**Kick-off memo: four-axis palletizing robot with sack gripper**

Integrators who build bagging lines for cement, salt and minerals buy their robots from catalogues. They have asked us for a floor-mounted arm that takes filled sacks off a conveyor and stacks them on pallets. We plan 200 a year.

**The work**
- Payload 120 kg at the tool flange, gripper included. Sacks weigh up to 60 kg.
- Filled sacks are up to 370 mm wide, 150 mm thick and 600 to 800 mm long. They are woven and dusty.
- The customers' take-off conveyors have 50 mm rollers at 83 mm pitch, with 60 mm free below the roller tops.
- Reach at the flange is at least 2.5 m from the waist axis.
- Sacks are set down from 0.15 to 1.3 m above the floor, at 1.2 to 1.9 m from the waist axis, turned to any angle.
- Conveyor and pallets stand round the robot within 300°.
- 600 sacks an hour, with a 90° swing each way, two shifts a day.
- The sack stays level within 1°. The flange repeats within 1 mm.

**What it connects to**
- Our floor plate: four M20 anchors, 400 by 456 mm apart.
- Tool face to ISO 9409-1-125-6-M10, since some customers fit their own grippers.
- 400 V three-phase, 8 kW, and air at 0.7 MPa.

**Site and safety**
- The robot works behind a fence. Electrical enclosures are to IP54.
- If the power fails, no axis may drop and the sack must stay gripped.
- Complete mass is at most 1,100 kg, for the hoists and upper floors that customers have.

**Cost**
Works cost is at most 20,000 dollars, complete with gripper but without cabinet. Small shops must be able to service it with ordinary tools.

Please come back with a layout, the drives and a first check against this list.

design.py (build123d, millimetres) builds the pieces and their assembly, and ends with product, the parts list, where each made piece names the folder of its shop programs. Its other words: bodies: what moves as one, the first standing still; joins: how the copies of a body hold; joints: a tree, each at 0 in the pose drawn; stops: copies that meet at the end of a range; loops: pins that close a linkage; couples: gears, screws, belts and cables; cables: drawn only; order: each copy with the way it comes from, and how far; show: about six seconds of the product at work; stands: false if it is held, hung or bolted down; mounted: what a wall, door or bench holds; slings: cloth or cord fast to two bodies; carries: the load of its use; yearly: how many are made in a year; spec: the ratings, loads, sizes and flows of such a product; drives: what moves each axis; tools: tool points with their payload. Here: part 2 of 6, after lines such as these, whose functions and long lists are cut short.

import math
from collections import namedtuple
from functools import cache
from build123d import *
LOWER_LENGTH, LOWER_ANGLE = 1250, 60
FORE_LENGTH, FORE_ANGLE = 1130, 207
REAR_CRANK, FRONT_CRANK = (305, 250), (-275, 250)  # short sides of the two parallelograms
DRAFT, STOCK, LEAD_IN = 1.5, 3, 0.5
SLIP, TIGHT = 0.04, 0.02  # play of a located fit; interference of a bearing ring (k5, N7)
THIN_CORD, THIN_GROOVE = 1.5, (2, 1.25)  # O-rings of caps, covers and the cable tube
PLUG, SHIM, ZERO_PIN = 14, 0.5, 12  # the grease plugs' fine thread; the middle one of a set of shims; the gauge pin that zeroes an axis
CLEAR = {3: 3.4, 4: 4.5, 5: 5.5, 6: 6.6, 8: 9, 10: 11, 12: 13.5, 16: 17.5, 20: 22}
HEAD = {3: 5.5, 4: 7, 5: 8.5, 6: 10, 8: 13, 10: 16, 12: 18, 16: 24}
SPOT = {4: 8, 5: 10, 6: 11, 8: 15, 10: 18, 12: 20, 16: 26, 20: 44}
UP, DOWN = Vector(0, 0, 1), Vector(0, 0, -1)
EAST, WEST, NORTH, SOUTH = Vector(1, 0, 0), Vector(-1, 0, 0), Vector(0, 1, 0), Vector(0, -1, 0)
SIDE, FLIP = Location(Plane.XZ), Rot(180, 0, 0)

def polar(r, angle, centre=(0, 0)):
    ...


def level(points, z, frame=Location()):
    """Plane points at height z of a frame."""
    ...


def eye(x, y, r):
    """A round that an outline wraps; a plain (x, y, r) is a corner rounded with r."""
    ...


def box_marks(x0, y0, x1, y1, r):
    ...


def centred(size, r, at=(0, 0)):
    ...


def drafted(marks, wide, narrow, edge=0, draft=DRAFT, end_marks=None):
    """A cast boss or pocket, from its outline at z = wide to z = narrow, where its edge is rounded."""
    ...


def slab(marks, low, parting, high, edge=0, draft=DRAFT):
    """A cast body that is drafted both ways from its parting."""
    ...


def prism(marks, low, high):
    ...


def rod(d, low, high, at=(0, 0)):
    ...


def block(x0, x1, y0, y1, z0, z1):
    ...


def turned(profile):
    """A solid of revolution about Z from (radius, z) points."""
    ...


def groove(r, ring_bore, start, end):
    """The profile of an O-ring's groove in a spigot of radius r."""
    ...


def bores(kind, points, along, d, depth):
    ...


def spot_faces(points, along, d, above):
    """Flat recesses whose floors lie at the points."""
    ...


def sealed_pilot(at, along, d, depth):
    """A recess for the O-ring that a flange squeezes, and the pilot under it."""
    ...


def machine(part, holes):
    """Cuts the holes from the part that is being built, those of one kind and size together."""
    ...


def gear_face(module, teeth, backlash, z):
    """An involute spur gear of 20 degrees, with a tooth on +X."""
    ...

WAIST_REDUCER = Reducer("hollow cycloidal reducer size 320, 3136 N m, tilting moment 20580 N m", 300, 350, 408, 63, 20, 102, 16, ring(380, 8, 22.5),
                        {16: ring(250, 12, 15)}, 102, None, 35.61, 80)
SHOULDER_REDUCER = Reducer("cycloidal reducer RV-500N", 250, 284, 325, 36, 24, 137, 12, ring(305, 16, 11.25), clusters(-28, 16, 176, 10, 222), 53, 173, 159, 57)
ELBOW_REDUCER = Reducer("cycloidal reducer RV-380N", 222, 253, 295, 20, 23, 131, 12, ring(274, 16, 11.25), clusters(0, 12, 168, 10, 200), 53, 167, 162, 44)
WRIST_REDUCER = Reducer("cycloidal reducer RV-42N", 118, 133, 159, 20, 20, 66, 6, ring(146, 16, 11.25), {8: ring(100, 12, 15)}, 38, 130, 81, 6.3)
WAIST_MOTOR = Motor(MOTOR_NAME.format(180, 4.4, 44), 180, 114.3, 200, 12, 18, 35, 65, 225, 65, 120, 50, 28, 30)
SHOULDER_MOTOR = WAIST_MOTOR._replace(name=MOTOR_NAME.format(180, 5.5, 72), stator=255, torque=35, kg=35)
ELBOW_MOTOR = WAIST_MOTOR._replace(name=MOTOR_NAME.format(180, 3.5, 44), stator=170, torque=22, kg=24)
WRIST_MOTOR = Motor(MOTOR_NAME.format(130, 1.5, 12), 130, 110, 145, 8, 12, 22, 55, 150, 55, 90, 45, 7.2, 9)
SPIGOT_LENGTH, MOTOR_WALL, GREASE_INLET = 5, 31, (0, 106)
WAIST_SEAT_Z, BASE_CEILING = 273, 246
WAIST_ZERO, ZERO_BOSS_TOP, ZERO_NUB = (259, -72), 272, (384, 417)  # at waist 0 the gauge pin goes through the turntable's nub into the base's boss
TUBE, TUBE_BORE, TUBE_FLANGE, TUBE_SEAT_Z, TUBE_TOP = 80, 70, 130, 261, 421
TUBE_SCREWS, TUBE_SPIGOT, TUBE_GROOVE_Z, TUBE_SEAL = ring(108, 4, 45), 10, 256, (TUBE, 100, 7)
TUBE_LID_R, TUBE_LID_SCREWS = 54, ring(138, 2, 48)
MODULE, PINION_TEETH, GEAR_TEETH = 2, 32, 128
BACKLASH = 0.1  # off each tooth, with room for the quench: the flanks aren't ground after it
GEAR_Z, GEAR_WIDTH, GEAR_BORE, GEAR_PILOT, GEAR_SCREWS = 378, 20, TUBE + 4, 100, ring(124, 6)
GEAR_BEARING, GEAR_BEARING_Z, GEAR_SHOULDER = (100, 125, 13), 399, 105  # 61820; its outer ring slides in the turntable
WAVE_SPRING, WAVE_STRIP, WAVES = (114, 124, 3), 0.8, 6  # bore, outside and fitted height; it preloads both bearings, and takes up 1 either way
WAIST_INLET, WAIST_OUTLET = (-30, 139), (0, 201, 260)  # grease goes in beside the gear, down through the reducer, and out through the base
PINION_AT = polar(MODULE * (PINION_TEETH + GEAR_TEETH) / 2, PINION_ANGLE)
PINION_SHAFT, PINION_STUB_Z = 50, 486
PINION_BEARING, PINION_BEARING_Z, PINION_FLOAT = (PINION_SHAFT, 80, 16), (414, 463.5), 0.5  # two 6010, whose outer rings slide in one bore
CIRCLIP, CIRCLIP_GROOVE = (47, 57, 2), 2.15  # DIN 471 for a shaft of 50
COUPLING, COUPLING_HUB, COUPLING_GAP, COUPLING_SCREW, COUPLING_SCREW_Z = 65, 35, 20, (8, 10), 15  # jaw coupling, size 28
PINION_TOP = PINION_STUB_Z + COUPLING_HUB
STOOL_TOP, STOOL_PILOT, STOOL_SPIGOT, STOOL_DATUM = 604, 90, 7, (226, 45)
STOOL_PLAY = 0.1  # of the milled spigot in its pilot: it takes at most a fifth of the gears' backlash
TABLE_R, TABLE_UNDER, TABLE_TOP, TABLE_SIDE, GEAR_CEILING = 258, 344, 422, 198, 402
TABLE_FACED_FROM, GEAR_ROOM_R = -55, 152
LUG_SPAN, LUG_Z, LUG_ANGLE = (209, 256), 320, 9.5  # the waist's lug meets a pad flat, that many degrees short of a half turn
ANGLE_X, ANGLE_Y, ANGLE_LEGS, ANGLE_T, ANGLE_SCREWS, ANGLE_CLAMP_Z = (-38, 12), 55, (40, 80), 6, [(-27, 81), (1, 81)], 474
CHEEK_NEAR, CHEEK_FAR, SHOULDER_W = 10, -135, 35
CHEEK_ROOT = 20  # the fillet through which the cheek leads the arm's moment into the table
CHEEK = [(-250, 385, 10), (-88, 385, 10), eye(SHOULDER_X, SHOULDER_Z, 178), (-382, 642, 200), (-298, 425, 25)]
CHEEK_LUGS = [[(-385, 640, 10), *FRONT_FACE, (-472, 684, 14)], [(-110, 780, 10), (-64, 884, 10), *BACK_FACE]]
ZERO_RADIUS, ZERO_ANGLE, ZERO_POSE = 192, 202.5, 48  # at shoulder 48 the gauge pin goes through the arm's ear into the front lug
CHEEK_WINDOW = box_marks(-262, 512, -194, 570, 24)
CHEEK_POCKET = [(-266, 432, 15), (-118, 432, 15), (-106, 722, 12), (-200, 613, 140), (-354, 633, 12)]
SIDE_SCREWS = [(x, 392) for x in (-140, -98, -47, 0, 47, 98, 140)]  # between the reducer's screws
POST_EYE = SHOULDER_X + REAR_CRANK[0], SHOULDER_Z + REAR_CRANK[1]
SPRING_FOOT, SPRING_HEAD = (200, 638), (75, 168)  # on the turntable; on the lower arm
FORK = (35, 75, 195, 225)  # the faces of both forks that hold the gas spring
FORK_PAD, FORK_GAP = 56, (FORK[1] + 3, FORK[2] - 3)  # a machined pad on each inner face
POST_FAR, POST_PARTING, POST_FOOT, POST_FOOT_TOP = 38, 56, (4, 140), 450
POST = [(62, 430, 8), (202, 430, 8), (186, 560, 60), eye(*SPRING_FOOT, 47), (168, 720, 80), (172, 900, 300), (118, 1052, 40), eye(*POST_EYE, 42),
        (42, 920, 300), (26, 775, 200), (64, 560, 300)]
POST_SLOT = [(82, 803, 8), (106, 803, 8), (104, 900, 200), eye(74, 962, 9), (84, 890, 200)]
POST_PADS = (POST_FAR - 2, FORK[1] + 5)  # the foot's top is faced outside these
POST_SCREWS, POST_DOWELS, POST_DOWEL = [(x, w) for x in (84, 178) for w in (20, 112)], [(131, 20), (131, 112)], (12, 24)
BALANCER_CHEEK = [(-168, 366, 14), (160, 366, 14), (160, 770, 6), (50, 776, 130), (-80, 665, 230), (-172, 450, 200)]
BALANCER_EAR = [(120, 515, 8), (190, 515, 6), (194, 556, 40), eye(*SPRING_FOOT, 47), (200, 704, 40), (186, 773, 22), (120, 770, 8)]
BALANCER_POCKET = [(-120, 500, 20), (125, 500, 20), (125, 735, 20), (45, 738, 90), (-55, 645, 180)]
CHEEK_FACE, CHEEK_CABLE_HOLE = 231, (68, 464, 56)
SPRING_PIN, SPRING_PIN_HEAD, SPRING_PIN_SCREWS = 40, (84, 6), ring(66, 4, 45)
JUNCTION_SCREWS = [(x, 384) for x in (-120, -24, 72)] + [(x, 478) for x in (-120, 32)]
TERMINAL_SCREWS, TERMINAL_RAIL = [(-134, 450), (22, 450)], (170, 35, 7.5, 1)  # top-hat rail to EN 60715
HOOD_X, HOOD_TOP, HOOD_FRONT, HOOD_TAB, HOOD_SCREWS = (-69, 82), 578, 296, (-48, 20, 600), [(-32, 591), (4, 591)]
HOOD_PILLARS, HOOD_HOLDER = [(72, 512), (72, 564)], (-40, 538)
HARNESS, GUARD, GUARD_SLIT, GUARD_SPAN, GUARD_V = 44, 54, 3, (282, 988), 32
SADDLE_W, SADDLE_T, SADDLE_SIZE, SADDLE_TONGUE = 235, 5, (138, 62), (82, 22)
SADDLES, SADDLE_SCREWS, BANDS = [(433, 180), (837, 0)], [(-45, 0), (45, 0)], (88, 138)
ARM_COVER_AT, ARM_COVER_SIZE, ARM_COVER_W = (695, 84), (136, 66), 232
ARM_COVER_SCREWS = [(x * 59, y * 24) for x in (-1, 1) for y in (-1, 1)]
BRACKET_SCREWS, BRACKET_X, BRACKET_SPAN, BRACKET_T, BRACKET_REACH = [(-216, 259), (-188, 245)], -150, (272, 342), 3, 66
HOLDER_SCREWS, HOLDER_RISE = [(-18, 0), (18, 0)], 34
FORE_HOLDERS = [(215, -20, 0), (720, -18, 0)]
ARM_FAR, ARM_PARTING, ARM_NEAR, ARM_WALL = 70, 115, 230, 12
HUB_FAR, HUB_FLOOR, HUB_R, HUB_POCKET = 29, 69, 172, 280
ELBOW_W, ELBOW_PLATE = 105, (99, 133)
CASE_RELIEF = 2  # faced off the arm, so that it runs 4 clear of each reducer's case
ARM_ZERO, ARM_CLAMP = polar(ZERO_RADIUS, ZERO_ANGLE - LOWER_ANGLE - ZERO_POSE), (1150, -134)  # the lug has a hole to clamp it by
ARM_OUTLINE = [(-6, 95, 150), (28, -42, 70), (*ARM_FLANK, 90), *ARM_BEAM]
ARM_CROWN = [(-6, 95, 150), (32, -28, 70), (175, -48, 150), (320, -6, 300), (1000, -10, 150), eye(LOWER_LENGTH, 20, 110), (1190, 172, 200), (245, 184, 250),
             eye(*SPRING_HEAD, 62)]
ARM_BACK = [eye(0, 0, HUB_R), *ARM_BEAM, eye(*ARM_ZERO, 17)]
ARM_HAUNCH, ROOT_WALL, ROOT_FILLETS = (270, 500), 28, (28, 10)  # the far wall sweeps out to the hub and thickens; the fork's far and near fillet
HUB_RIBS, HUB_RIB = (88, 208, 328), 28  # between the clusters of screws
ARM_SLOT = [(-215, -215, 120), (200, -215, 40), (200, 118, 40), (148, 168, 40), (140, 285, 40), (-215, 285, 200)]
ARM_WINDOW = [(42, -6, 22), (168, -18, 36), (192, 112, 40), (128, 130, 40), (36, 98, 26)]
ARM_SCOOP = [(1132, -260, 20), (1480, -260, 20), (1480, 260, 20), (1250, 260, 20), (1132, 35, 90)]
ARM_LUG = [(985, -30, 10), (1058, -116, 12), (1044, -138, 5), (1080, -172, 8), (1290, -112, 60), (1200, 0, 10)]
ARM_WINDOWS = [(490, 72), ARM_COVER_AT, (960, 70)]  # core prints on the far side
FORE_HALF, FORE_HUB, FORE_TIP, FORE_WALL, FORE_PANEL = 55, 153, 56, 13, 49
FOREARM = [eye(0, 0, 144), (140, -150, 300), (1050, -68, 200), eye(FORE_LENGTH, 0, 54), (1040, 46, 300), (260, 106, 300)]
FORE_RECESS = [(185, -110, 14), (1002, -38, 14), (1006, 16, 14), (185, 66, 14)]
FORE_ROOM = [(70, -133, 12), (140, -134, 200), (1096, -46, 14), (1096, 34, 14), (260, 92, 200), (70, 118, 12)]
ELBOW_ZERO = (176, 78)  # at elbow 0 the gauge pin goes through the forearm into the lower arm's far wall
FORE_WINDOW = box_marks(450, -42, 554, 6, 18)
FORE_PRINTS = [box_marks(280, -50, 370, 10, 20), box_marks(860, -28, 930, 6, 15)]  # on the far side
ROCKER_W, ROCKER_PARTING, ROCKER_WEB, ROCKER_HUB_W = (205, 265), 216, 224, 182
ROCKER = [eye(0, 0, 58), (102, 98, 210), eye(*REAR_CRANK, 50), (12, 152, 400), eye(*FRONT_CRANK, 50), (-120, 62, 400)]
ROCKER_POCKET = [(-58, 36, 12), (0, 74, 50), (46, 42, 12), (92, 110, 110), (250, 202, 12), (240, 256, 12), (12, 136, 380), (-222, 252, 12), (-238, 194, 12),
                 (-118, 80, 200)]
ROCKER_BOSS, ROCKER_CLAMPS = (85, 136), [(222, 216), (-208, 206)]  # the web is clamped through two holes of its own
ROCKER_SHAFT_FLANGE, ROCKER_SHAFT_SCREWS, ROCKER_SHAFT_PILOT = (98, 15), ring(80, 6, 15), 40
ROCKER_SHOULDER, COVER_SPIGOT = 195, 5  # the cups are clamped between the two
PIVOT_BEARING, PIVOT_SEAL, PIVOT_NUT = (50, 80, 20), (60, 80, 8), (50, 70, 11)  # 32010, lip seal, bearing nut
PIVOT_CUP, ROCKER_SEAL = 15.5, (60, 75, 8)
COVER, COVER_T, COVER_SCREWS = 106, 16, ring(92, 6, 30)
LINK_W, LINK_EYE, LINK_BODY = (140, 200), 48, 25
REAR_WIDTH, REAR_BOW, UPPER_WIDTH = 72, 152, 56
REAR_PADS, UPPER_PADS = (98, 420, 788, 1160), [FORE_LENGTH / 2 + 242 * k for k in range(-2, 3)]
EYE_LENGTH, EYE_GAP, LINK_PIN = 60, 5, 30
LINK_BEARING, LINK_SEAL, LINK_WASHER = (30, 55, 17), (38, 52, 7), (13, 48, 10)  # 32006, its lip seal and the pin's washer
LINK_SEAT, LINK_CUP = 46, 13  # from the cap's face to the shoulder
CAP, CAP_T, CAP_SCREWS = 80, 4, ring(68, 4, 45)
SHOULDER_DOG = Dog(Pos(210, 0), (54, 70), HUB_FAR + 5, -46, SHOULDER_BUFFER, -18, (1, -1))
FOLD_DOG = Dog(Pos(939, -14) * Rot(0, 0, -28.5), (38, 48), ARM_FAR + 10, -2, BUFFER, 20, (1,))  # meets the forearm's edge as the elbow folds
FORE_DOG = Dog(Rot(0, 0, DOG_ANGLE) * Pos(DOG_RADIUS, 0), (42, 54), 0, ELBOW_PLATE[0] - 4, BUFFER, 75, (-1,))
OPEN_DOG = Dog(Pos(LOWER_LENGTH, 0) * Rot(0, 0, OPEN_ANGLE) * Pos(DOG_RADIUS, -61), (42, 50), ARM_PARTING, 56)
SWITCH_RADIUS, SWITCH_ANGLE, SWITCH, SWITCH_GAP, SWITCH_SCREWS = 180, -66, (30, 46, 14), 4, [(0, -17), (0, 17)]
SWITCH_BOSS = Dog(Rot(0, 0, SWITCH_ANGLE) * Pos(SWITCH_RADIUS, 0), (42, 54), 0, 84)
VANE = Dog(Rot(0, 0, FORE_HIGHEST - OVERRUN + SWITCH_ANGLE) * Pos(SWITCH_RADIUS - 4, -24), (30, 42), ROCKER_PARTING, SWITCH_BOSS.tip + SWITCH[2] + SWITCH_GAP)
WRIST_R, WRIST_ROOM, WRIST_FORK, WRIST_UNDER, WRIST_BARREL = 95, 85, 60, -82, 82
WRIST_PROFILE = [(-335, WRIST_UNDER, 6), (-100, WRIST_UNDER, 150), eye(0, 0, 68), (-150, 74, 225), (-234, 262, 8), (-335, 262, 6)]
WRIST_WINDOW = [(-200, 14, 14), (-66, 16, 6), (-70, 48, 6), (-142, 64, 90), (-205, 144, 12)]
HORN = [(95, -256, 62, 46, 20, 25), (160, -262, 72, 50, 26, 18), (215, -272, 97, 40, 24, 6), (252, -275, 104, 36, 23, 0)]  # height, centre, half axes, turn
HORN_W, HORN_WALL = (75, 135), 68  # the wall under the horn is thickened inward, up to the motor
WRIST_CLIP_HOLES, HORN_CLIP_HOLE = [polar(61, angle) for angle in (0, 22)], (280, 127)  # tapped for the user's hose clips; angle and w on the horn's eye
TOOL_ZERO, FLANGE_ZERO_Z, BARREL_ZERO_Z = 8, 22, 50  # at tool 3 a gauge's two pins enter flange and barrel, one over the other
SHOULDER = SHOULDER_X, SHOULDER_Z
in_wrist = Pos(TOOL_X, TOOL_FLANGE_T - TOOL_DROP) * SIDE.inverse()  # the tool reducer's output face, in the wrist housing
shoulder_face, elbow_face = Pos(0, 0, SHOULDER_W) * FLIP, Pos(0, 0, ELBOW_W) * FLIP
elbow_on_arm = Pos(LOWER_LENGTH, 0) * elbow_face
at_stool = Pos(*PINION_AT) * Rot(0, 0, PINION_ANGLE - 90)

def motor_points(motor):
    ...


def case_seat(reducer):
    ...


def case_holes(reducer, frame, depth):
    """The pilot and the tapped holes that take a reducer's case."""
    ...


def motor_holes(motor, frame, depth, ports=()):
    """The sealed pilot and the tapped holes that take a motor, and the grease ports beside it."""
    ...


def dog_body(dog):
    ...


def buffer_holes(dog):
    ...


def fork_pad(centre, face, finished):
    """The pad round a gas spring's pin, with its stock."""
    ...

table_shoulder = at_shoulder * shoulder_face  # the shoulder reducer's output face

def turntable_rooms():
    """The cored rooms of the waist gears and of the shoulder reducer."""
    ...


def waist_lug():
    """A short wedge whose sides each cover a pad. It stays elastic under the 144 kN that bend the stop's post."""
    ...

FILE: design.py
def table_half(side, cheek):
    """Table and cheek from the parting to w = side, with the fillet between them."""
    table = drafted(box_marks(-350, TABLE_UNDER, 280, TABLE_TOP + 8, 10), 0, side, draft=1)
    half = (table + cheek).solid()
    return half.fillet(CHEEK_ROOT, [e for e in half.edges() if max(table.distance_to(e @ 0.5), cheek.distance_to(e @ 0.5)) < 0.01])


@cache
def turntable_body():
    far, near, top = drafted(CHEEK, 0, CHEEK_FAR, 10), drafted(CHEEK, 0, CHEEK_NEAR, 4), TABLE_TOP + 2 * CHEEK_ROOT + 8
    with BuildPart() as body:
        add(turned([(0, TABLE_UNDER - 1), (236, TABLE_UNDER - 1), (TABLE_R, TABLE_UNDER + 14), (TABLE_R, top), (0, top)]))
        add(SIDE * (table_half(-270, far) + table_half(TABLE_SIDE + STOCK, near)), mode=Mode.INTERSECT)
        add(waist_lug())
        add(SIDE * slab(box_marks(-LUG_SPAN[1] - 1, TABLE_UNDER + 0.5, -LUG_SPAN[0], TABLE_UNDER + 24, 3), -36, 0, 36))  # the lug's buttress
        add(SIDE * slab(box_marks(236, ZERO_NUB[0], WAIST_ZERO[0] + 16, ZERO_NUB[1], 5), -12, 0, 14 - WAIST_ZERO[1], 3))
        add(SIDE * far)
        add(SIDE * near)
        for lug in CHEEK_LUGS:
            add(SIDE * slab(lug, -44, 0, CHEEK_NEAR - 3, 3))
        add(SIDE * drafted([eye(*SHOULDER, 122)], CHEEK_FAR + 2, SHOULDER_W - SHOULDER_REDUCER.motor_z - STOCK, draft=10))
        add(SIDE * drafted(CHEEK_POCKET, CHEEK_FAR - CHEEK_ROOT, -12, 8, 1), mode=Mode.SUBTRACT)
        for face in (CHEEK_NEAR + 1, -30):
            add(SIDE * drafted(CHEEK_WINDOW, face, 0, draft=3), mode=Mode.SUBTRACT)
    return body.part


GEAR_BEARING_TOP = GEAR_BEARING_Z + GEAR_BEARING[2]
table_under_seats = (spot_faces([(0, 0, WAIST_SEAT_Z + case_seat(WAIST_REDUCER))], UP, WAIST_REDUCER.flange + 10, 14)
                     + case_holes(WAIST_REDUCER, Pos(0, 0, WAIST_SEAT_Z), 28))
table_bearing_seats = bores("seat", [(0, 0, GEAR_CEILING)], UP, GEAR_BEARING[1], GEAR_BEARING_TOP + WAVE_SPRING[2] - GEAR_CEILING)
table_top_seats = (bores("seat", [(0, 0, TABLE_TOP)], DOWN, TUBE_SEAL[1], 10)
                   + sealed_pilot((*PINION_AT, TABLE_TOP), DOWN, STOOL_PILOT, TABLE_TOP - PINION_BEARING_Z[0])
                   + bores("flat", level([PINION_AT], PINION_BEARING_Z[0]), DOWN, 73, PINION_BEARING_Z[0] - GEAR_Z + 4))
table_top_holes = (bores("tap", level(motor_points(WAIST_MOTOR), TABLE_TOP, at_stool), DOWN, 12, 24)
                   + bores("tap", [(x, -w, TABLE_TOP) for x, w in POST_SCREWS], DOWN, 16, 24)
                   + bores("ream", [(x, -w, TABLE_TOP) for x, w in POST_DOWELS], DOWN, POST_DOWEL[0], 13)
                   + bores("tap", level([WAIST_INLET], TABLE_TOP), DOWN, PLUG, TABLE_TOP - GEAR_CEILING + 4)
                   + bores("tap", level(ANGLE_SCREWS, TABLE_TOP), DOWN, 6, 12)
                   + bores("ream", level([WAIST_ZERO], ZERO_NUB[1]), DOWN, ZERO_PIN, ZERO_NUB[1] - ZERO_NUB[0] + 2))
table_lid_holes = bores("tap", level(TUBE_LID_SCREWS, TABLE_TOP), DOWN, 5, 11)
table_near_seats = (spot_faces(level([(0, 0)], case_seat(SHOULDER_REDUCER), table_shoulder), NORTH, SHOULDER_REDUCER.flange + 3, 36)
                    + case_holes(SHOULDER_REDUCER, table_shoulder, 24))
table_side_holes = (bores("tap", level(SIDE_SCREWS, TABLE_SIDE, SIDE), NORTH, 16, 28)
                    + bores("ream", level([polar(ZERO_RADIUS, ZERO_ANGLE, SHOULDER)], CHEEK_NEAR - 3, SIDE), NORTH, ZERO_PIN, 53))
table_far_seats = motor_holes(SHOULDER_MOTOR, table_shoulder * Pos(0, 0, SHOULDER_REDUCER.motor_z), 20, [GREASE_INLET])


def make_turntable():
    with BuildPart() as table:
        add(turntable_body())
        add(list(turntable_rooms()), mode=Mode.SUBTRACT)
        add(block(TABLE_FACED_FROM, 270, -270, 270, TABLE_TOP, TABLE_TOP + 20), mode=Mode.SUBTRACT)
        split(bisect_by=Plane.XZ.offset(TABLE_SIDE), keep=Keep.BOTTOM)
        add(table_shoulder * rod(260, SHOULDER_REDUCER.motor_z, SHOULDER_REDUCER.motor_z + 10), mode=Mode.SUBTRACT)
        machine(table, table_under_seats + table_bearing_seats + table_top_seats + table_top_holes + table_lid_holes)
        machine(table, table_near_seats + table_side_holes + table_far_seats)
    return table.part


@cache
def stool_body():
    """The waist motor's pedestal, with z = 0 on the turntable."""
    half, height = WAIST_MOTOR.side / 2, STOOL_HEIGHT
    marks = [m for a in range(0, 360, 90) for m in ((*polar(half - 14, a), 50), eye(*polar(WAIST_MOTOR.circle / 2, a + 45), 16))]
    with BuildPart() as body:
        add(slab(marks, -STOOL_SPIGOT - STOCK, height / 2, height + STOCK, draft=1))
    return body.part


STOOL_HEIGHT = STOOL_TOP - TABLE_TOP
STOOL_ROOM = [(0, -STOOL_SPIGOT - STOCK), (37, -STOOL_SPIGOT - STOCK), (37, 66), (68, 82), (68, 150), (54, 166), (54, STOOL_HEIGHT + STOCK),
              (0, STOOL_HEIGHT + STOCK)]
CIRCLIP_Z = PINION_BEARING_Z[1] + PINION_BEARING[2]
stool_top_holes = (sealed_pilot((0, 0, STOOL_HEIGHT), DOWN, WAIST_MOTOR.spigot, SPIGOT_LENGTH + 2)
                   + bores("drill", level(motor_points(WAIST_MOTOR), STOOL_HEIGHT), DOWN, CLEAR[12], 100))
stool_under_holes = (bores("seat", [(0, 0, -STOOL_SPIGOT)], UP, PINION_BEARING[1], CIRCLIP_Z + PINION_FLOAT - TABLE_TOP + STOOL_SPIGOT)
                     + bores("drill", level(motor_points(WAIST_MOTOR), 0), UP, CLEAR[12], 100))


def make_motor_stool():
    with BuildPart() as stool:
        add(stool_body())
        add(turned(STOOL_ROOM), mode=Mode.SUBTRACT)
        split(bisect_by=Plane.XY.offset(STOOL_HEIGHT), keep=Keep.BOTTOM)
        split(bisect_by=Plane.XY)
        add(rod(STOOL_PILOT - STOOL_PLAY, -STOOL_SPIGOT, 0))
        band, height = STOOL_DATUM  # cut with the bearings' bore, and gripped while the motor's pilot is cut
        add(rod(band + 20, 0, height) - rod(band, 0, height), mode=Mode.SUBTRACT)
        machine(stool, stool_top_holes + stool_under_holes)
    return stool.part


@cache
def post_body():
    with BuildPart() as body:
        add(slab(POST, POST_FAR, POST_PARTING, FORK[1], 6))
        add(slab(box_marks(60, TABLE_TOP - STOCK - 2, 204, POST_FOOT_TOP + 4, 6), POST_FOOT[0], POST_PARTING, POST_FOOT[1], draft=1))
        add(drafted([eye(*POST_EYE, 41), eye(92, 965, 44)], FORK[1] - 8, HORN_W[1] + STOCK,
                    end_marks=[eye(*POST_EYE, 41), eye(POST_EYE[0] + 7, POST_EYE[1] - 10, 36)]))
        add(drafted([eye(*SPRING_FOOT, 45)], POST_FAR + 8, FORK[0] - STOCK, draft=3))
        add(fork_pad(SPRING_FOOT, FORK[1], FORK_GAP[0]))
        for face in (POST_FAR - 1, HORN_W[1]):
            add(drafted(POST_SLOT, face, POST_PARTING, draft=2), mode=Mode.SUBTRACT)
    return body.part


post_near_holes = bores("seat", level([POST_EYE], HORN_W[1]), DOWN, LINK_PIN, EYE_LENGTH + 1)
post_far_holes = (spot_faces(level([POST_EYE], HORN_W[0]), UP, LINK_WASHER[1] + 2, HORN_W[0] - POST_FAR + 1)
                  + bores("seat", level([SPRING_FOOT], FORK[0]), UP, SPRING_PIN, FORK_GAP[0] - FORK[0] + STOCK + 1)
                  + bores("tap", level(SPRING_PIN_SCREWS, FORK[0], Pos(*SPRING_FOOT)), UP, 6, 14))
post_foot_holes = (bores("drill", [(x, TABLE_TOP, w) for x, w in POST_SCREWS], NORTH, CLEAR[16], 34)
                   + bores("ream", [(x, TABLE_TOP, w) for x, w in POST_DOWELS], NORTH, POST_DOWEL[0], 14))


def make_post():
    with BuildPart() as post:
        add(post_body())
        split(bisect_by=Plane.ZX.offset(TABLE_TOP))
        add(rod(110, HORN_W[1], HORN_W[1] + 10, POST_EYE), mode=Mode.SUBTRACT)
        add([rod(100, FORK[0] - 10, FORK[0], SPRING_FOOT), rod(100, FORK_GAP[0], FORK_GAP[0] + 10, SPRING_FOOT)], mode=Mode.SUBTRACT)
        add([block(50, 214, POST_FOOT_TOP, POST_FOOT_TOP + 10, *span) for span in ((0, POST_PADS[0]), (POST_PADS[1], 150))], mode=Mode.SUBTRACT)
        machine(post, post_near_holes + post_far_holes + post_foot_holes)
    return post.part


@cache
def balancer_cheek_body():
    with BuildPart() as body:
        add(drafted(BALANCER_CHEEK, FORK[2], CHEEK_FACE, 8, 3))
        add(drafted(BALANCER_EAR, FORK[2], FORK[3], 6, 3))
        add(fork_pad(SPRING_FOOT, FORK[2], FORK_GAP[1]))
        add(drafted([eye(*CHEEK_CABLE_HOLE[:2], CHEEK_CABLE_HOLE[2] / 2 + 2)], CHEEK_FACE, FORK[2], draft=3), mode=Mode.SUBTRACT)
    return body.part


cheek_back_holes = bores("seat", level([SPRING_FOOT], FORK_GAP[1]), UP, SPRING_PIN, FORK[3] - FORK_GAP[1] + 1)
cheek_front_holes = (bores("flat", level(SIDE_SCREWS, CHEEK_FACE), DOWN, SPOT[16], 17)
                     + bores("drill", level(SIDE_SCREWS, CHEEK_FACE - 17), DOWN, CLEAR[16], 20)
                     + bores("tap", level(JUNCTION_SCREWS, CHEEK_FACE) + level(HOLDER_SCREWS, CHEEK_FACE, Pos(*HOOD_HOLDER)), DOWN, 6, 12)
                     + bores("tap", level(HOOD_SCREWS + HOOD_PILLARS, CHEEK_FACE), DOWN, 5, 10)
                     + bores("tap", level(TERMINAL_SCREWS, CHEEK_FACE), DOWN, 4, 10))


def make_balancer_cheek():
    """It slides onto the spring's pin, which locates it; then its screws are tightened in their clearance holes."""
    with BuildPart() as cheek:
        add(balancer_cheek_body())
        add(drafted(BALANCER_POCKET, FORK[2], FORK[2] + 16, 6, 5), mode=Mode.SUBTRACT)
        add([block(-200, 200, 350, TABLE_TOP + 10, FORK[2] - 1, TABLE_SIDE), rod(100, FORK_GAP[1] - 10, FORK_GAP[1], SPRING_FOOT)], mode=Mode.SUBTRACT)
        machine(cheek, cheek_back_holes + cheek_front_holes)
    return cheek.part


def saddle_place(u, turn):
    return Pos(u, GUARD_V, SADDLE_W) * Rot(0, 0, turn)


@cache
def lower_arm_slot():
    """The gap of the fork in which the gas spring swings, with the recess for the hub's screws."""
    with BuildPart() as slot:
        for face, radius in zip(FORK[1:3], ROOT_FILLETS):
            add(drafted(ARM_SLOT, ARM_PARTING, face, radius, 1))
        ribs = [Rot(0, 0, angle) * block(0, HUB_R, -HUB_RIB / 2, HUB_RIB / 2, HUB_FLOOR, FORK[1]) for angle in HUB_RIBS]
        add(drafted([eye(0, 0, HUB_POCKET / 2 + 3)], FORK[1], HUB_FLOOR + 2, 2, 12).cut(*ribs).solids())
        add([fork_pad(SPRING_HEAD, *faces) for faces in zip(FORK[1:3], FORK_GAP)], mode=Mode.SUBTRACT)
    return slot.part


def haunched(marks, root, far, edge):
    """The far half of the beam or of its hollow, whose face sweeps from w = root at the hub to w = far."""
    start, end = ARM_HAUNCH
    sweep = SIDE * prism([(-300, 0, 0), (1500, 0, 0), (1500, far, 0), (end, far, 400), (start, root, 300), (-300, root, 0)], -300, 300)
    half = (drafted(marks, ARM_PARTING, root - 5) - sweep).solid()
    return half.fillet(edge, [e for e in half.edges() if sweep.distance_to(e @ 0.5) < 0.01 and (e.geom_type != GeomType.LINE or abs((e % 0).Y) < 0.9999)])


@cache
def lower_arm_room():
    """The hollow of the beam, with the openings that carry its core."""
    def marks(lean, *elbow_end):
        return [(218, 1.4 * lean - 68, 16), (330, lean - 28, 200), (1000, lean - 40, 100), *elbow_end, (250, 170, 100), (168, 192, 10), (168, 168, 10),
                (218, 126, 30)]

    def under_scoop(lean):
        return marks(lean, (1116, lean - 72, 14), (1116, 40, 60), (1182, 160, 12))

    with BuildPart() as room:
        add(haunched(marks(0, (1070, -58, 16), (1070, 161, 16)), HUB_FAR + ROOT_WALL, ARM_FAR + ARM_WALL, 6))
        add(drafted(under_scoop(0), ARM_PARTING, ARM_NEAR - ARM_WALL, 6, end_marks=under_scoop(36)))
        add(Location(Plane.YZ) * prism(box_marks(20, 100, 105, 175, 25), 190, 225))
        for u, v in ARM_WINDOWS:
            add(drafted([eye(u - 35, v, 32), eye(u + 35, v, 32)], ARM_FAR + 20, ARM_FAR - 35, draft=2))
        u, v = ARM_COVER_AT
        add(drafted(box_marks(u - 48, v - 20, u + 48, v + 20, 14), ARM_NEAR - 20, ARM_NEAR + 35, draft=1))
    return room.part


@cache
def lower_arm_body():
    with BuildPart() as body:
        add(haunched(ARM_BACK, HUB_FAR, ARM_FAR, 8))
        add(drafted(ARM_OUTLINE, ARM_PARTING, ARM_NEAR, 15, end_marks=ARM_CROWN))
        add(drafted(ARM_SCOOP, ARM_NEAR + 1, ELBOW_PLATE[1] + STOCK, 8, 4), mode=Mode.SUBTRACT)
        add(drafted(box_marks(1088, -260, 1480, 260, 20), ARM_FAR - 1, ELBOW_PLATE[0], draft=4), mode=Mode.SUBTRACT)
        add(slab(ARM_LUG, ELBOW_PLATE[0] + CASE_RELIEF + 1, ARM_PARTING, ELBOW_PLATE[1] + 1, 3))
        add([dog_body(dog) for dog in (SHOULDER_DOG, FOLD_DOG, OPEN_DOG)])
        add(drafted([eye(0, 0, SHOULDER_REDUCER.output / 2 - STOCK)], HUB_FAR - 1, SHOULDER_W - STOCK, draft=10), mode=Mode.SUBTRACT)
        add(drafted([eye(LOWER_LENGTH, 0, ELBOW_REDUCER.output / 2 - STOCK)], ELBOW_PLATE[0] - 1, ELBOW_W - STOCK, draft=10), mode=Mode.SUBTRACT)
        add(drafted(ARM_WINDOW, ARM_NEAR + 1, FORK[2] - 3, draft=3), mode=Mode.SUBTRACT)
        for u, _ in SADDLES:
            add(drafted(box_marks(u - 62, GUARD_V - 16, u + 62, GUARD_V + 16, 10), ARM_NEAR - 4, SADDLE_W + STOCK, draft=5))
        (u, v), (length, width) = ARM_COVER_AT, ARM_COVER_SIZE
        add(drafted(box_marks(u - length / 2, v - width / 2, u + length / 2, v + width / 2, 8), ARM_NEAR - 4, ARM_COVER_W + STOCK, draft=5))
    return body.part


HUB_FACE, ELBOW_FACE = HUB_FAR + CASE_RELIEF, ELBOW_PLATE[0] + CASE_RELIEF
arm_far_seats = (spot_faces([(0, 0, HUB_FACE)], UP, SHOULDER_REDUCER.case + 12, CASE_RELIEF + 1)
                 + bores("seat", [(0, 0, HUB_FACE)], UP, SHOULDER_REDUCER.output, SHOULDER_W - HUB_FACE)
                 + spot_faces([(LOWER_LENGTH, 0, ELBOW_FACE)], UP, ELBOW_REDUCER.flange + 9, CASE_RELIEF + 1)
                 + bores("seat", [(LOWER_LENGTH, 0, ELBOW_FACE)], UP, ELBOW_REDUCER.output, ELBOW_W - ELBOW_FACE)
                 + bores("seat", level([SPRING_HEAD], HUB_FAR), UP, SPRING_PIN, FORK_GAP[0] - HUB_FAR + STOCK + 1))

arm_near_seats = (spot_faces([(LOWER_LENGTH, 0, ELBOW_PLATE[1])], DOWN, 222, 12)
                  + bores("seat", [(LOWER_LENGTH, 0, ELBOW_PLATE[1])], DOWN, ROCKER_SHAFT_PILOT, 8)
                  + spot_faces(level([SPRING_HEAD], FORK[3]), DOWN, SPRING_PIN_HEAD[0] + 4, 6)
                  + bores("seat", level([SPRING_HEAD], FORK[3]), DOWN, SPRING_PIN, FORK[3] - FORK_GAP[1] + STOCK + 1))
arm_far_holes = ([h for m, points in SHOULDER_REDUCER.output_points.items()
                  for h in bores("drill", level(points, 0, shoulder_face), UP, CLEAR[m], HUB_FLOOR - SHOULDER_W + 3)]
                 + [h for m, points in ELBOW_REDUCER.output_points.items() for h in bores("drill", level(points, 0, elbow_on_arm), UP, CLEAR[m], 33)])
arm_screw_seats = [h for m, points in SHOULDER_REDUCER.output_points.items()
                   for h in spot_faces(level(points, SHOULDER_W - HUB_FLOOR, shoulder_face), DOWN, HEAD[m] + 1, STOCK)]
fore_on_arm = Pos(LOWER_LENGTH, 0) * Rot(0, 0, FORE_ANGLE - LOWER_ANGLE)
arm_gauge_holes = (bores("ream", level([ARM_ZERO], HUB_FAR), UP, ZERO_PIN, FORK[1] - HUB_FAR + 2)
                   + bores("drill", level([ARM_CLAMP], ELBOW_FACE), UP, 9, 35) + bores("ream", level([ELBOW_ZERO], ARM_FAR, fore_on_arm), UP, ZERO_PIN, 16))
arm_buffer_holes = buffer_holes(SHOULDER_DOG) + buffer_holes(FOLD_DOG)
# New grease goes in beside each motor, and the spent comes out at these plugs, through a passage in the reducer's carrier
HUB_PLUG, ELBOW_PLUG = (*polar(105, HUB_RIBS[1]), FORK[1]), (*polar(85, -60), ELBOW_PLATE[1])
arm_near_holes = (bores("tap", level(ROCKER_SHAFT_SCREWS, ELBOW_PLATE[1], Pos(LOWER_LENGTH, 0)), DOWN, 10, 17.5)
                  + bores("tap", level(SPRING_PIN_SCREWS, FORK[3], Pos(*SPRING_HEAD)), DOWN, 6, 14)
                  + [h for u, turn in SADDLES for h in bores("tap", level(SADDLE_SCREWS, 0, saddle_place(u, turn)), DOWN, 5, 10)]
                  + bores("tap", level(ARM_COVER_SCREWS, ARM_COVER_W, Pos(*ARM_COVER_AT)), DOWN, 4, 9)
                  + bores("tap", [HUB_PLUG], DOWN, PLUG, HUB_PLUG[2] - SHOULDER_W + 4)
                  + bores("tap", level([ELBOW_PLUG], ELBOW_PLUG[2], Pos(LOWER_LENGTH, 0)), DOWN, PLUG, ELBOW_PLUG[2] - ELBOW_W + 4))


def make_lower_arm():
    with BuildPart() as arm:
        add(lower_arm_body())
        add(lower_arm_slot(), mode=Mode.SUBTRACT)
        add(lower_arm_room(), mode=Mode.SUBTRACT)
        for u, _ in SADDLES:
            add(block(u - 70, u + 70, GUARD_V - 20, GUARD_V + 20, SADDLE_W, SADDLE_W + 10), mode=Mode.SUBTRACT)
        add(Pos(*ARM_COVER_AT) * block(-72, 72, -36, 36, ARM_COVER_W, ARM_COVER_W + 10), mode=Mode.SUBTRACT)
        add(rod(FORK_PAD + 2, *FORK_GAP, SPRING_HEAD), mode=Mode.SUBTRACT)
        machine(arm, arm_far_seats + arm_near_seats + arm_far_holes + arm_screw_seats + arm_near_holes + arm_gauge_holes + arm_buffer_holes)
    return arm.part


FORE_SEAT = ELBOW_W - case_seat(ELBOW_REDUCER)


def fore_holder_place(u, v, turn):
    return Pos(u, v, -FORE_HALF) * Rot(0, 0, turn) * FLIP


@cache
def forearm_rooms():
    """The hollows of the beam and of the elbow reducer, with their core prints."""
    with BuildPart() as beam:
        add(slab(FORE_ROOM, FORE_WALL - FORE_PANEL, 0, FORE_PANEL - FORE_WALL, 8))
        add(rod(2 * FORE_HUB - 10, -FORE_HALF, FORE_HALF), mode=Mode.SUBTRACT)
        add(slab(FORE_WINDOW, -FORE_HALF - 30, 0, FORE_HALF + 30, draft=1))
        for marks in FORE_PRINTS:
            add(drafted(marks, -20, -FORE_HALF - 30, draft=1))
    case, pilot, floor = ELBOW_REDUCER.case / 2 - STOCK, ELBOW_MOTOR.spigot / 2 - STOCK, ELBOW_W - ELBOW_REDUCER.length - 6
    hub = turned([(0, -FORE_SEAT - 35), (pilot - 2, -FORE_SEAT - 35), (pilot, -FORE_SEAT), (pilot, floor), (case - 4, floor), (case, floor + 4),
                  (case, FORE_SEAT), (case - 2, FORE_SEAT + 35), (0, FORE_SEAT + 35)])
    return beam.part, hub


@cache
def forearm_body():
    with BuildPart() as body:
        add(slab(FOREARM, -FORE_HALF, 0, FORE_HALF, 20))
        for side in (-1, 1):
            add(drafted(FORE_RECESS, side * (FORE_HALF + 1), side * FORE_PANEL, draft=35), mode=Mode.SUBTRACT)
            add(drafted([eye(FORE_LENGTH, 0, 36)], side * (FORE_HALF - 12), side * (FORE_TIP + STOCK), draft=5))
        add(slab([eye(0, 0, FORE_HUB)], -FORE_SEAT - STOCK, 0, FORE_SEAT + STOCK))
        for dog, half in ((FORE_DOG, 36), (SWITCH_BOSS._replace(tip=SWITCH_BOSS.tip + STOCK), 30)):
            add(dog.place * slab([(-58, -half, 6), (24, -30, 6), (24, 30, 6), (-58, half, 6)], -30, 0, FORE_HALF - 5, 4))
            add(dog_body(dog))
        for u, v, turn in FORE_HOLDERS:
            add(drafted([eye(*polar(20, turn + a, (u, v)), 13) for a in (0, 180)], -FORE_PANEL + 4, -FORE_HALF - STOCK, draft=5))
    return body.part


fore_case_holes = case_holes(ELBOW_REDUCER, elbow_face, 26)
fore_motor_holes = motor_holes(ELBOW_MOTOR, elbow_face * Pos(0, 0, ELBOW_REDUCER.motor_z), 20, [GREASE_INLET])
fore_tip_holes = bores("seat", [(FORE_LENGTH, 0, FORE_TIP)], DOWN, PIVOT_BEARING[0], 2 * FORE_TIP + 1)
fore_stop_holes = bores("ream", level([ELBOW_ZERO], FORE_HALF), DOWN, ZERO_PIN, 2 * FORE_HALF + 2) + buffer_holes(FORE_DOG)
fore_holder_holes = [h for place in FORE_HOLDERS for h in bores("tap", level(HOLDER_SCREWS, 0, fore_holder_place(*place)), UP, 6, 12)]
switch_seat = SWITCH_BOSS.place * Pos(0, 0, SWITCH_BOSS.tip)
fore_switch_holes = bores("tap", level(SWITCH_SCREWS, 0, switch_seat), DOWN, 4, 11)


def make_forearm():
    with BuildPart() as arm:
        add(forearm_body())
        add(list(forearm_rooms()), mode=Mode.SUBTRACT)
        add(rod(2 * FORE_HUB + 4, FORE_SEAT, FORE_SEAT + 10), mode=Mode.SUBTRACT)
        split(bisect_by=Plane.XY.offset(-FORE_SEAT))
        add([rod(90, FORE_TIP, FORE_SEAT, (FORE_LENGTH, 0)), rod(90, -FORE_SEAT, -FORE_TIP, (FORE_LENGTH, 0))], mode=Mode.SUBTRACT)
        for place in FORE_HOLDERS:
            add(fore_holder_place(*place) * block(-36, 36, -15, 15, 0, 6), mode=Mode.SUBTRACT)
        add(switch_seat * prism(centred(SWITCH_BOSS.section, 0), 0, 2 * STOCK), mode=Mode.SUBTRACT)
        machine(arm, fore_case_holes + fore_motor_holes + fore_tip_holes + fore_holder_holes + fore_stop_holes + fore_switch_holes)
    return arm.part


def link_housing(centre, face):
    """Bearing seat, seal seat and cap screws of one link joint."""
    return (bores("seat", level([centre], face), DOWN, LINK_BEARING[1], LINK_SEAT)
            + bores("flat", level([centre], face - LINK_SEAT), DOWN, LINK_SEAL[1], EYE_LENGTH - LINK_SEAT + 1)
            + bores("tap", level(CAP_SCREWS, face, Pos(*centre)), DOWN, 4, 10))


@cache
def rocker_body():
    far, near = ROCKER_W
    with BuildPart() as body:
        add(drafted(ROCKER, ROCKER_PARTING, near + STOCK))
        add(drafted(ROCKER, ROCKER_PARTING, far + 2, 4))
        add(drafted(ROCKER_POCKET, near + STOCK, ROCKER_WEB, 6, 4), mode=Mode.SUBTRACT)
        add(drafted([eye(-4, 60, 7), eye(-10, 190, 7)], ROCKER_WEB - 1, near - 8, 3, 3))
        add(drafted([eye(*ROCKER_BOSS, 14), eye(ROCKER_BOSS[0], 190, 14)], ROCKER_WEB - 1, near - 14, 3, 3))
        add(drafted([eye(0, 0, 50)], far + 4, ROCKER_HUB_W - STOCK, draft=3))
        add(dog_body(VANE))
        for centre in (REAR_CRANK, FRONT_CRANK):
            add(drafted([eye(*centre, 43)], far + 4, far - STOCK, draft=5))
    return body.part


rocker_web_holes = bores("drill", level([ROCKER_BOSS], ROCKER_W[1] - 14), DOWN, 9, 46) + bores("drill", level(ROCKER_CLAMPS, ROCKER_WEB), DOWN, 6.6, 19)
rocker_holes = (link_housing(REAR_CRANK, ROCKER_W[1]) + link_housing(FRONT_CRANK, ROCKER_W[1])
                + bores("seat", [(0, 0, ROCKER_W[1])], DOWN, PIVOT_BEARING[1], ROCKER_W[1] - ROCKER_SHOULDER)
                + bores("flat", [(0, 0, ROCKER_SHOULDER)], DOWN, ROCKER_SEAL[1], ROCKER_SHOULDER - ROCKER_HUB_W + 1)
                + bores("tap", level(COVER_SCREWS, ROCKER_W[1]), DOWN, 5, 12) + bores("tap", level(BRACKET_SCREWS, ROCKER_W[1]), DOWN, 6, 12))


def make_rocker():
    with BuildPart() as rocker:
        add(rocker_body())
        split(bisect_by=Plane.XY.offset(ROCKER_W[1]), keep=Keep.BOTTOM)
        add(rod(110, ROCKER_HUB_W - 10, ROCKER_HUB_W), mode=Mode.SUBTRACT)
        add([rod(100, ROCKER_W[0] - 10, ROCKER_W[0], centre) for centre in (REAR_CRANK, FRONT_CRANK)], mode=Mode.SUBTRACT)
        machine(rocker, rocker_web_holes + rocker_holes)
    return rocker.part


LINK_MIDDLE = sum(LINK_W) / 2


def link_spine(length, bow):
    """The centre line between a link's eyes."""
    return Edge.make_three_point_arc((0, 0), (length / 2, -bow), (length, 0)) if bow else Edge.make_line((0, 0), (length, 0))


def link_strip(spine, start, end, width):
    """The face along a spine between two fractions of its length."""
    sides = [[spine @ t + UP.cross(spine % t) * (side * width / 2) for t in (start, (start + end) / 2, end)] for side in (-1, 1)]
    along = [Edge.make_line(s[0], s[2]) if spine.geom_type == GeomType.LINE else Edge.make_three_point_arc(*s) for s in (sides[0], sides[1][::-1])]
    return Face(Wire([along[0], Edge.make_line(sides[0][2], sides[1][2]), along[1], Edge.make_line(sides[1][0], sides[0][0])]))


def link_plan(spine, width, inset, z):
    ends = [(0, 0), ((spine @ 1).X, 0)]
    with BuildSketch() as plan:
        add(link_strip(spine, 0, 1, width - 2 * inset))
        with Locations(ends):
            Circle(LINK_EYE - inset)
        fillet([v for v in plan.vertices() if 10 < v.X < ends[1][0] - 10 and abs(v.Y) > 1], 60 + inset)
    return Pos(0, 0, z) * plan.sketch.face()


@cache
def link_body(length, bow, width, pads):
    """An I-section between two eyes, with a round clamping pad on each cross rib."""
    spine = link_spine(length, bow)
    stations = [u / length for u in pads]
    with BuildPart() as body:
        for side in (-1, 1):
            loft([link_plan(spine, width, 0, LINK_MIDDLE), link_plan(spine, width, 0.9, LINK_MIDDLE + side * LINK_BODY)], ruled=True)
        for centre in ((0, 0), (length, 0)):
            add(slab([eye(*centre, LINK_EYE - 3)], LINK_W[0] - STOCK, LINK_MIDDLE, LINK_W[1] + STOCK, draft=2))
        rib = width * 0.5 / spine.length
        for side in (-1, 1):
            for start, end in zip(stations, stations[1:]):
                sections = []
                for inset, height in ((0, LINK_BODY), (2, 6)):
                    pocket = link_strip(spine, start + rib + inset / length, end - rib - inset / length, width - 16 - 2 * inset)
                    sections.append(Pos(0, 0, LINK_MIDDLE + side * height) * pocket.fillet_2d(9 - inset, pocket.vertices()))
                pocket = Solid.make_loft([face.outer_wire() for face in sections], ruled=True)
                add(pocket.fillet(3, pocket.faces().sort_by(Axis.Z)[0 if side > 0 else -1].edges()), mode=Mode.SUBTRACT)
            for t in stations:
                add(drafted([eye((spine @ t).X, (spine @ t).Y, width * 0.3)], LINK_MIDDLE + side * (LINK_BODY - 1), LINK_MIDDLE + side * (LINK_BODY + 3),
                            draft=15))
    return body.part


REAR_LINK = LOWER_LENGTH, REAR_BOW, REAR_WIDTH, tuple(REAR_PADS)
UPPER_LINK = FORE_LENGTH, 0, UPPER_WIDTH, tuple(UPPER_PADS)


def link_holes(length):
    """The bearings sit in the lower eye, and the pin is clamped in the upper one."""
    return link_housing((0, 0), LINK_W[1]) + bores("seat", [(length, 0, LINK_W[1])], DOWN, LINK_PIN, EYE_LENGTH + 1)


def link_clamp_holes(length, bow, width, pads):
    """Each end pocket has a hole by which the link is clamped."""
    spine = link_spine(length, bow)
    return bores("drill", [spine @ (u / length) + UP * (LINK_MIDDLE + 6) for u in (pads[0] + width, pads[-1] - width)], DOWN, 6.6, 14)


def make_link(sizes):
    with BuildPart() as link:
        add(link_body(*sizes))
        split(bisect_by=Plane.XY.offset(LINK_W[0]))
        split(bisect_by=Plane.XY.offset(LINK_W[1]), keep=Keep.BOTTOM)
        machine(link, link_clamp_holes(*sizes) + link_holes(sizes[0]))
    return link.part


def make_rear_link():
    return make_link(REAR_LINK)


def make_upper_link():
    return make_link(UPPER_LINK)


@cache
def wrist_room():
    """The motor's room, the fork for the forearm and the reducer's room."""
    floor, seat = WRIST_REDUCER.motor_z + STOCK, case_seat(WRIST_REDUCER)
    case, pilot = WRIST_REDUCER.case / 2 - STOCK, WRIST_MOTOR.spigot / 2 - STOCK
    plan = [eye(0, 0, WRIST_ROOM), (105, -WRIST_ROOM, 20), (140, -WRIST_FORK, 20), (320, -WRIST_FORK, 5), (320, WRIST_FORK, 5), (140, WRIST_FORK, 20),
            (105, WRIST_ROOM, 20)]
    with BuildPart() as room:
        add(prism(plan, floor, 520))
        add(block(-WRIST_R, 140, -WRIST_R, -HORN_WALL, floor + 20, 520), mode=Mode.SUBTRACT)
        add(block(150, 320, -WRIST_FORK, WRIST_FORK, 90, floor))
        add(turned([(0, seat - 10), (case, seat - 10), (case, 90), (pilot, 105), (pilot, floor), (0, floor)]))
    return in_wrist * room.part


@cache
def wrist_body():
    with BuildPart() as body:
        add(in_wrist * prism([eye(0, 0, WRIST_R), (320, -WRIST_R, 5), (320, WRIST_R, 5)], 100, 520))
        add(slab(WRIST_PROFILE, -WRIST_R - 5, 0, WRIST_R + 5, draft=1), mode=Mode.INTERSECT)
        with BuildSketch(Plane.ZY.offset(75)):  # the rim falls away on the far side
            Polygon((80, 280), (80, 320), (-110, 320), (-110, 44), (-55, 50), (15, 215), align=None)
        extrude(amount=270, mode=Mode.SUBTRACT)
        add(Solid.make_loft([Wire.make_ellipse(a, b, Plane((u, v, w), x_dir=EAST.rotate(Axis.Y, -turn), z_dir=NORTH)) for v, u, w, a, b, turn in HORN]))
        add(in_wrist * rod(2 * WRIST_BARREL, case_seat(WRIST_REDUCER) - STOCK, 125))
        for side in (-1, 1):
            add(drafted([eye(0, 0, 56)], side * (WRIST_R - 4), side * (WRIST_R + 4), draft=10))
        add(drafted(box_marks(-196, -58, -88, -10, 12), WRIST_R - 2, WRIST_R + 2, draft=20))
        add(drafted(WRIST_WINDOW, WRIST_R + 1, WRIST_FORK - 1, draft=2), mode=Mode.SUBTRACT)
    return body.part


@cache
def wrist_casting():
    with BuildPart() as casting:
        add(wrist_body())
        add(wrist_room(), mode=Mode.SUBTRACT)
        add(slab([eye(*FRONT_CRANK, 45)], HORN_W[0] - STOCK, HORN[-1][2], HORN_W[1] + STOCK))
        add(rod(PIVOT_BEARING[1] - 2 * STOCK, -WRIST_R - 5, WRIST_R + 5), mode=Mode.SUBTRACT)
    return casting.part


WRIST_FACE, WRIST_INLET = WRIST_R + 1, (in_wrist * Pos(0, -WRIST_BARREL, 82)).position
wrist_near_holes = (bores("seat", [(0, 0, WRIST_FACE)], DOWN, PIVOT_BEARING[1], 2 * WRIST_FACE + 0.5) + bores("tap", level(COVER_SCREWS, WRIST_FACE), DOWN, 5, 12)
                    + bores("seat", level([FRONT_CRANK], HORN_W[1]), DOWN, LINK_PIN, EYE_LENGTH + 1) + bores("tap", [WRIST_INLET], DOWN, PLUG, 30)
                    + bores("tap", level(WRIST_CLIP_HOLES, WRIST_R), DOWN, 4, 8))
wrist_horn_holes = bores("tap", [(*polar(45, HORN_CLIP_HOLE[0], FRONT_CRANK), HORN_CLIP_HOLE[1])], polar(-1, HORN_CLIP_HOLE[0]), 4, 8)
wrist_holder = Pos(-125, -35, -WRIST_R) * FLIP
wrist_far_holes = (bores("seat", [(0, 0, -WRIST_FACE)], UP, PIVOT_BEARING[1], WRIST_FACE - WRIST_FORK + 1) + bores("tap", level(COVER_SCREWS, -WRIST_FACE), UP, 5, 12)
                   + spot_faces(level([FRONT_CRANK], HORN_W[0]), UP, LINK_WASHER[1] + 2, 70) + bores("tap", level(HOLDER_SCREWS, 0, wrist_holder), UP, 6, 13)
                   + bores("ream", level([(0, WRIST_BARREL)], BARREL_ZERO_Z, in_wrist), UP, TOOL_ZERO, 9))
wrist_case_holes = case_holes(WRIST_REDUCER, in_wrist, 14)
wrist_motor_holes = (spot_faces(level([(0, 0)], WRIST_REDUCER.motor_z, in_wrist), SOUTH, 2 * WRIST_ROOM - 2, STOCK + 1)
                     + motor_holes(WRIST_MOTOR, in_wrist * Pos(0, 0, WRIST_REDUCER.motor_z), 16))


def make_wrist_housing():
    with BuildPart() as wrist:
        add(wrist_casting())
        add([rod(130, WRIST_FACE, WRIST_FACE + 10), rod(130, -WRIST_FACE - 10, -WRIST_FACE), rod(110, HORN_W[1], HORN_W[1] + 10, FRONT_CRANK)],
            mode=Mode.SUBTRACT)
        add(in_wrist * rod(180, 0, case_seat(WRIST_REDUCER)), mode=Mode.SUBTRACT)
        machine(wrist, wrist_near_holes + wrist_far_holes + wrist_case_holes + wrist_motor_holes + wrist_horn_holes)
    return wrist.part


# ================================================================ turned pieces
def make_turned(profile, holes=()):
    with BuildPart() as piece:
        with BuildSketch(Plane.XZ):
            Polygon(*profile, align=None)
        revolve(axis=Axis.Z)
        machine(piece, holes)
    return piece.part


def sunk_holes(points, z, m, depth):
    """Clearance holes for ISO 10642 screws, whose heads lie just under z."""
    return bores("drill", level(points, z), DOWN, CLEAR[m], depth) + bores("sink", level(points, z), DOWN, 2.24 * m, 1.12 * m)


def bored_holes(points, z, way, m, head, depth):
    """Counterbored holes for ISO 4762 screws."""
    return bores("flat", level(points, z), way, SPOT[m], head) + bores("drill", level(points, z + way.Z * head), way, CLEAR[m], depth - head + 1)


TUBE_END, TUBE_RING, TUBE_GROOVE = TUBE_SEAT_Z - TUBE_SPIGOT, TUBE - 2 * THIN_GROOVE[1], (TUBE_GROOVE_Z, TUBE_GROOVE_Z + THIN_GROOVE[0])
TUBE_PROFILE = [(TUBE_BORE / 2 + 2, TUBE_END), (TUBE / 2 - 0.5, TUBE_END), ((TUBE - SLIP) / 2, TUBE_END + 0.5),
                *groove((TUBE - SLIP) / 2, TUBE_RING, *TUBE_GROOVE), ((TUBE - SLIP) / 2, TUBE_SEAT_Z), (TUBE_FLANGE / 2, TUBE_SEAT_Z),
                (TUBE_FLANGE / 2, TUBE_SEAT_Z + 10), (TUBE / 2, TUBE_SEAT_Z + 10), (TUBE / 2, TUBE_TOP - 2), (TUBE / 2 - 1, TUBE_TOP),
                (TUBE_BORE / 2 + 2, TUBE_TOP), (TUBE_BORE / 2, TUBE_TOP - 2), (TUBE_BORE / 2, TUBE_END + 2)]
tube_holes = sunk_holes(TUBE_SCREWS, TUBE_SEAT_Z + 10, 6, 11)


def make_cable_tube():
    """Keeps the harness clear of the waist's gears."""
    return make_turned(TUBE_PROFILE, tube_holes)


GEAR_SEAT, PINION_SEAT, PIVOT_SEAT = GEAR_BEARING[0] + TIGHT, PINION_SHAFT + TIGHT, PIVOT_BEARING[0] + TIGHT
GEAR_JOURNAL = GEAR_BEARING_Z - GEAR_Z, GEAR_BEARING_TOP - GEAR_Z
GEAR_HUB = [(GEAR_SHOULDER / 2, GEAR_WIDTH), (GEAR_SHOULDER / 2, GEAR_JOURNAL[0]), (GEAR_SEAT / 2, GEAR_JOURNAL[0]),
            (GEAR_SEAT / 2, GEAR_JOURNAL[1] - LEAD_IN), (GEAR_SEAT / 2 - LEAD_IN, GEAR_JOURNAL[1])]
GEAR_BORE_PROFILE = [(GEAR_BORE / 2 + LEAD_IN, GEAR_JOURNAL[1]), (GEAR_BORE / 2, GEAR_JOURNAL[1] - LEAD_IN), (GEAR_BORE / 2, 5), (GEAR_PILOT / 2, 5),
                     (GEAR_PILOT / 2, LEAD_IN), (GEAR_PILOT / 2 + LEAD_IN, 0)]
gear_holes = sunk_holes(GEAR_SCREWS, GEAR_WIDTH, 6, GEAR_WIDTH + 1)


def make_waist_gear():
    """With the reducer's centre gear it runs between two bearings, clear of the cable tube."""
    with BuildPart() as gear:
        extrude(gear_face(MODULE, GEAR_TEETH, BACKLASH, 0), GEAR_WIDTH, dir=UP)
        add(turned([(0, GEAR_WIDTH), *GEAR_HUB, (0, GEAR_JOURNAL[1])]))
        add(turned([(0, GEAR_JOURNAL[1]), *GEAR_BORE_PROFILE, (0, 0)]), mode=Mode.SUBTRACT)
        machine(gear, gear_holes)
    return gear.part


PINION_TEETH_Z, PINION_TIP, PINION_STUB = (GEAR_Z - 2, GEAR_Z + GEAR_WIDTH + 2), MODULE * (PINION_TEETH + 2), WAIST_MOTOR.shaft - 0.02
PINION_KEY, KEY_FLOOR = (28, 10, 8), 12.5  # DIN 6885 A
PINION_GROOVE = CIRCLIP_Z, CIRCLIP_Z + CIRCLIP_GROOVE
PINION_PROFILE = [(0, PINION_TEETH_Z[0]), *((PINION_TIP / 2, z) for z in PINION_TEETH_Z), (28, PINION_TEETH_Z[1]), (28, PINION_BEARING_Z[0]),
                  (PINION_SEAT / 2, PINION_BEARING_Z[0]), *groove(PINION_SEAT / 2, CIRCLIP[0], *PINION_GROOVE), (PINION_SEAT / 2, PINION_STUB_Z - LEAD_IN),
                  (PINION_SEAT / 2 - LEAD_IN, PINION_STUB_Z), (PINION_STUB / 2, PINION_STUB_Z), (PINION_STUB / 2, PINION_TOP - 1),
                  (PINION_STUB / 2 - 1, PINION_TOP), (0, PINION_TOP)]
key_seat = Pos(KEY_FLOOR, 0, PINION_STUB_Z + COUPLING_HUB / 2) * Rot(0, 90, 0)


def key_marks(play=0.0):
    length, width, _ = PINION_KEY
    return [eye(side * (length - width) / 2, 0, (width - play) / 2) for side in (-1, 1)]
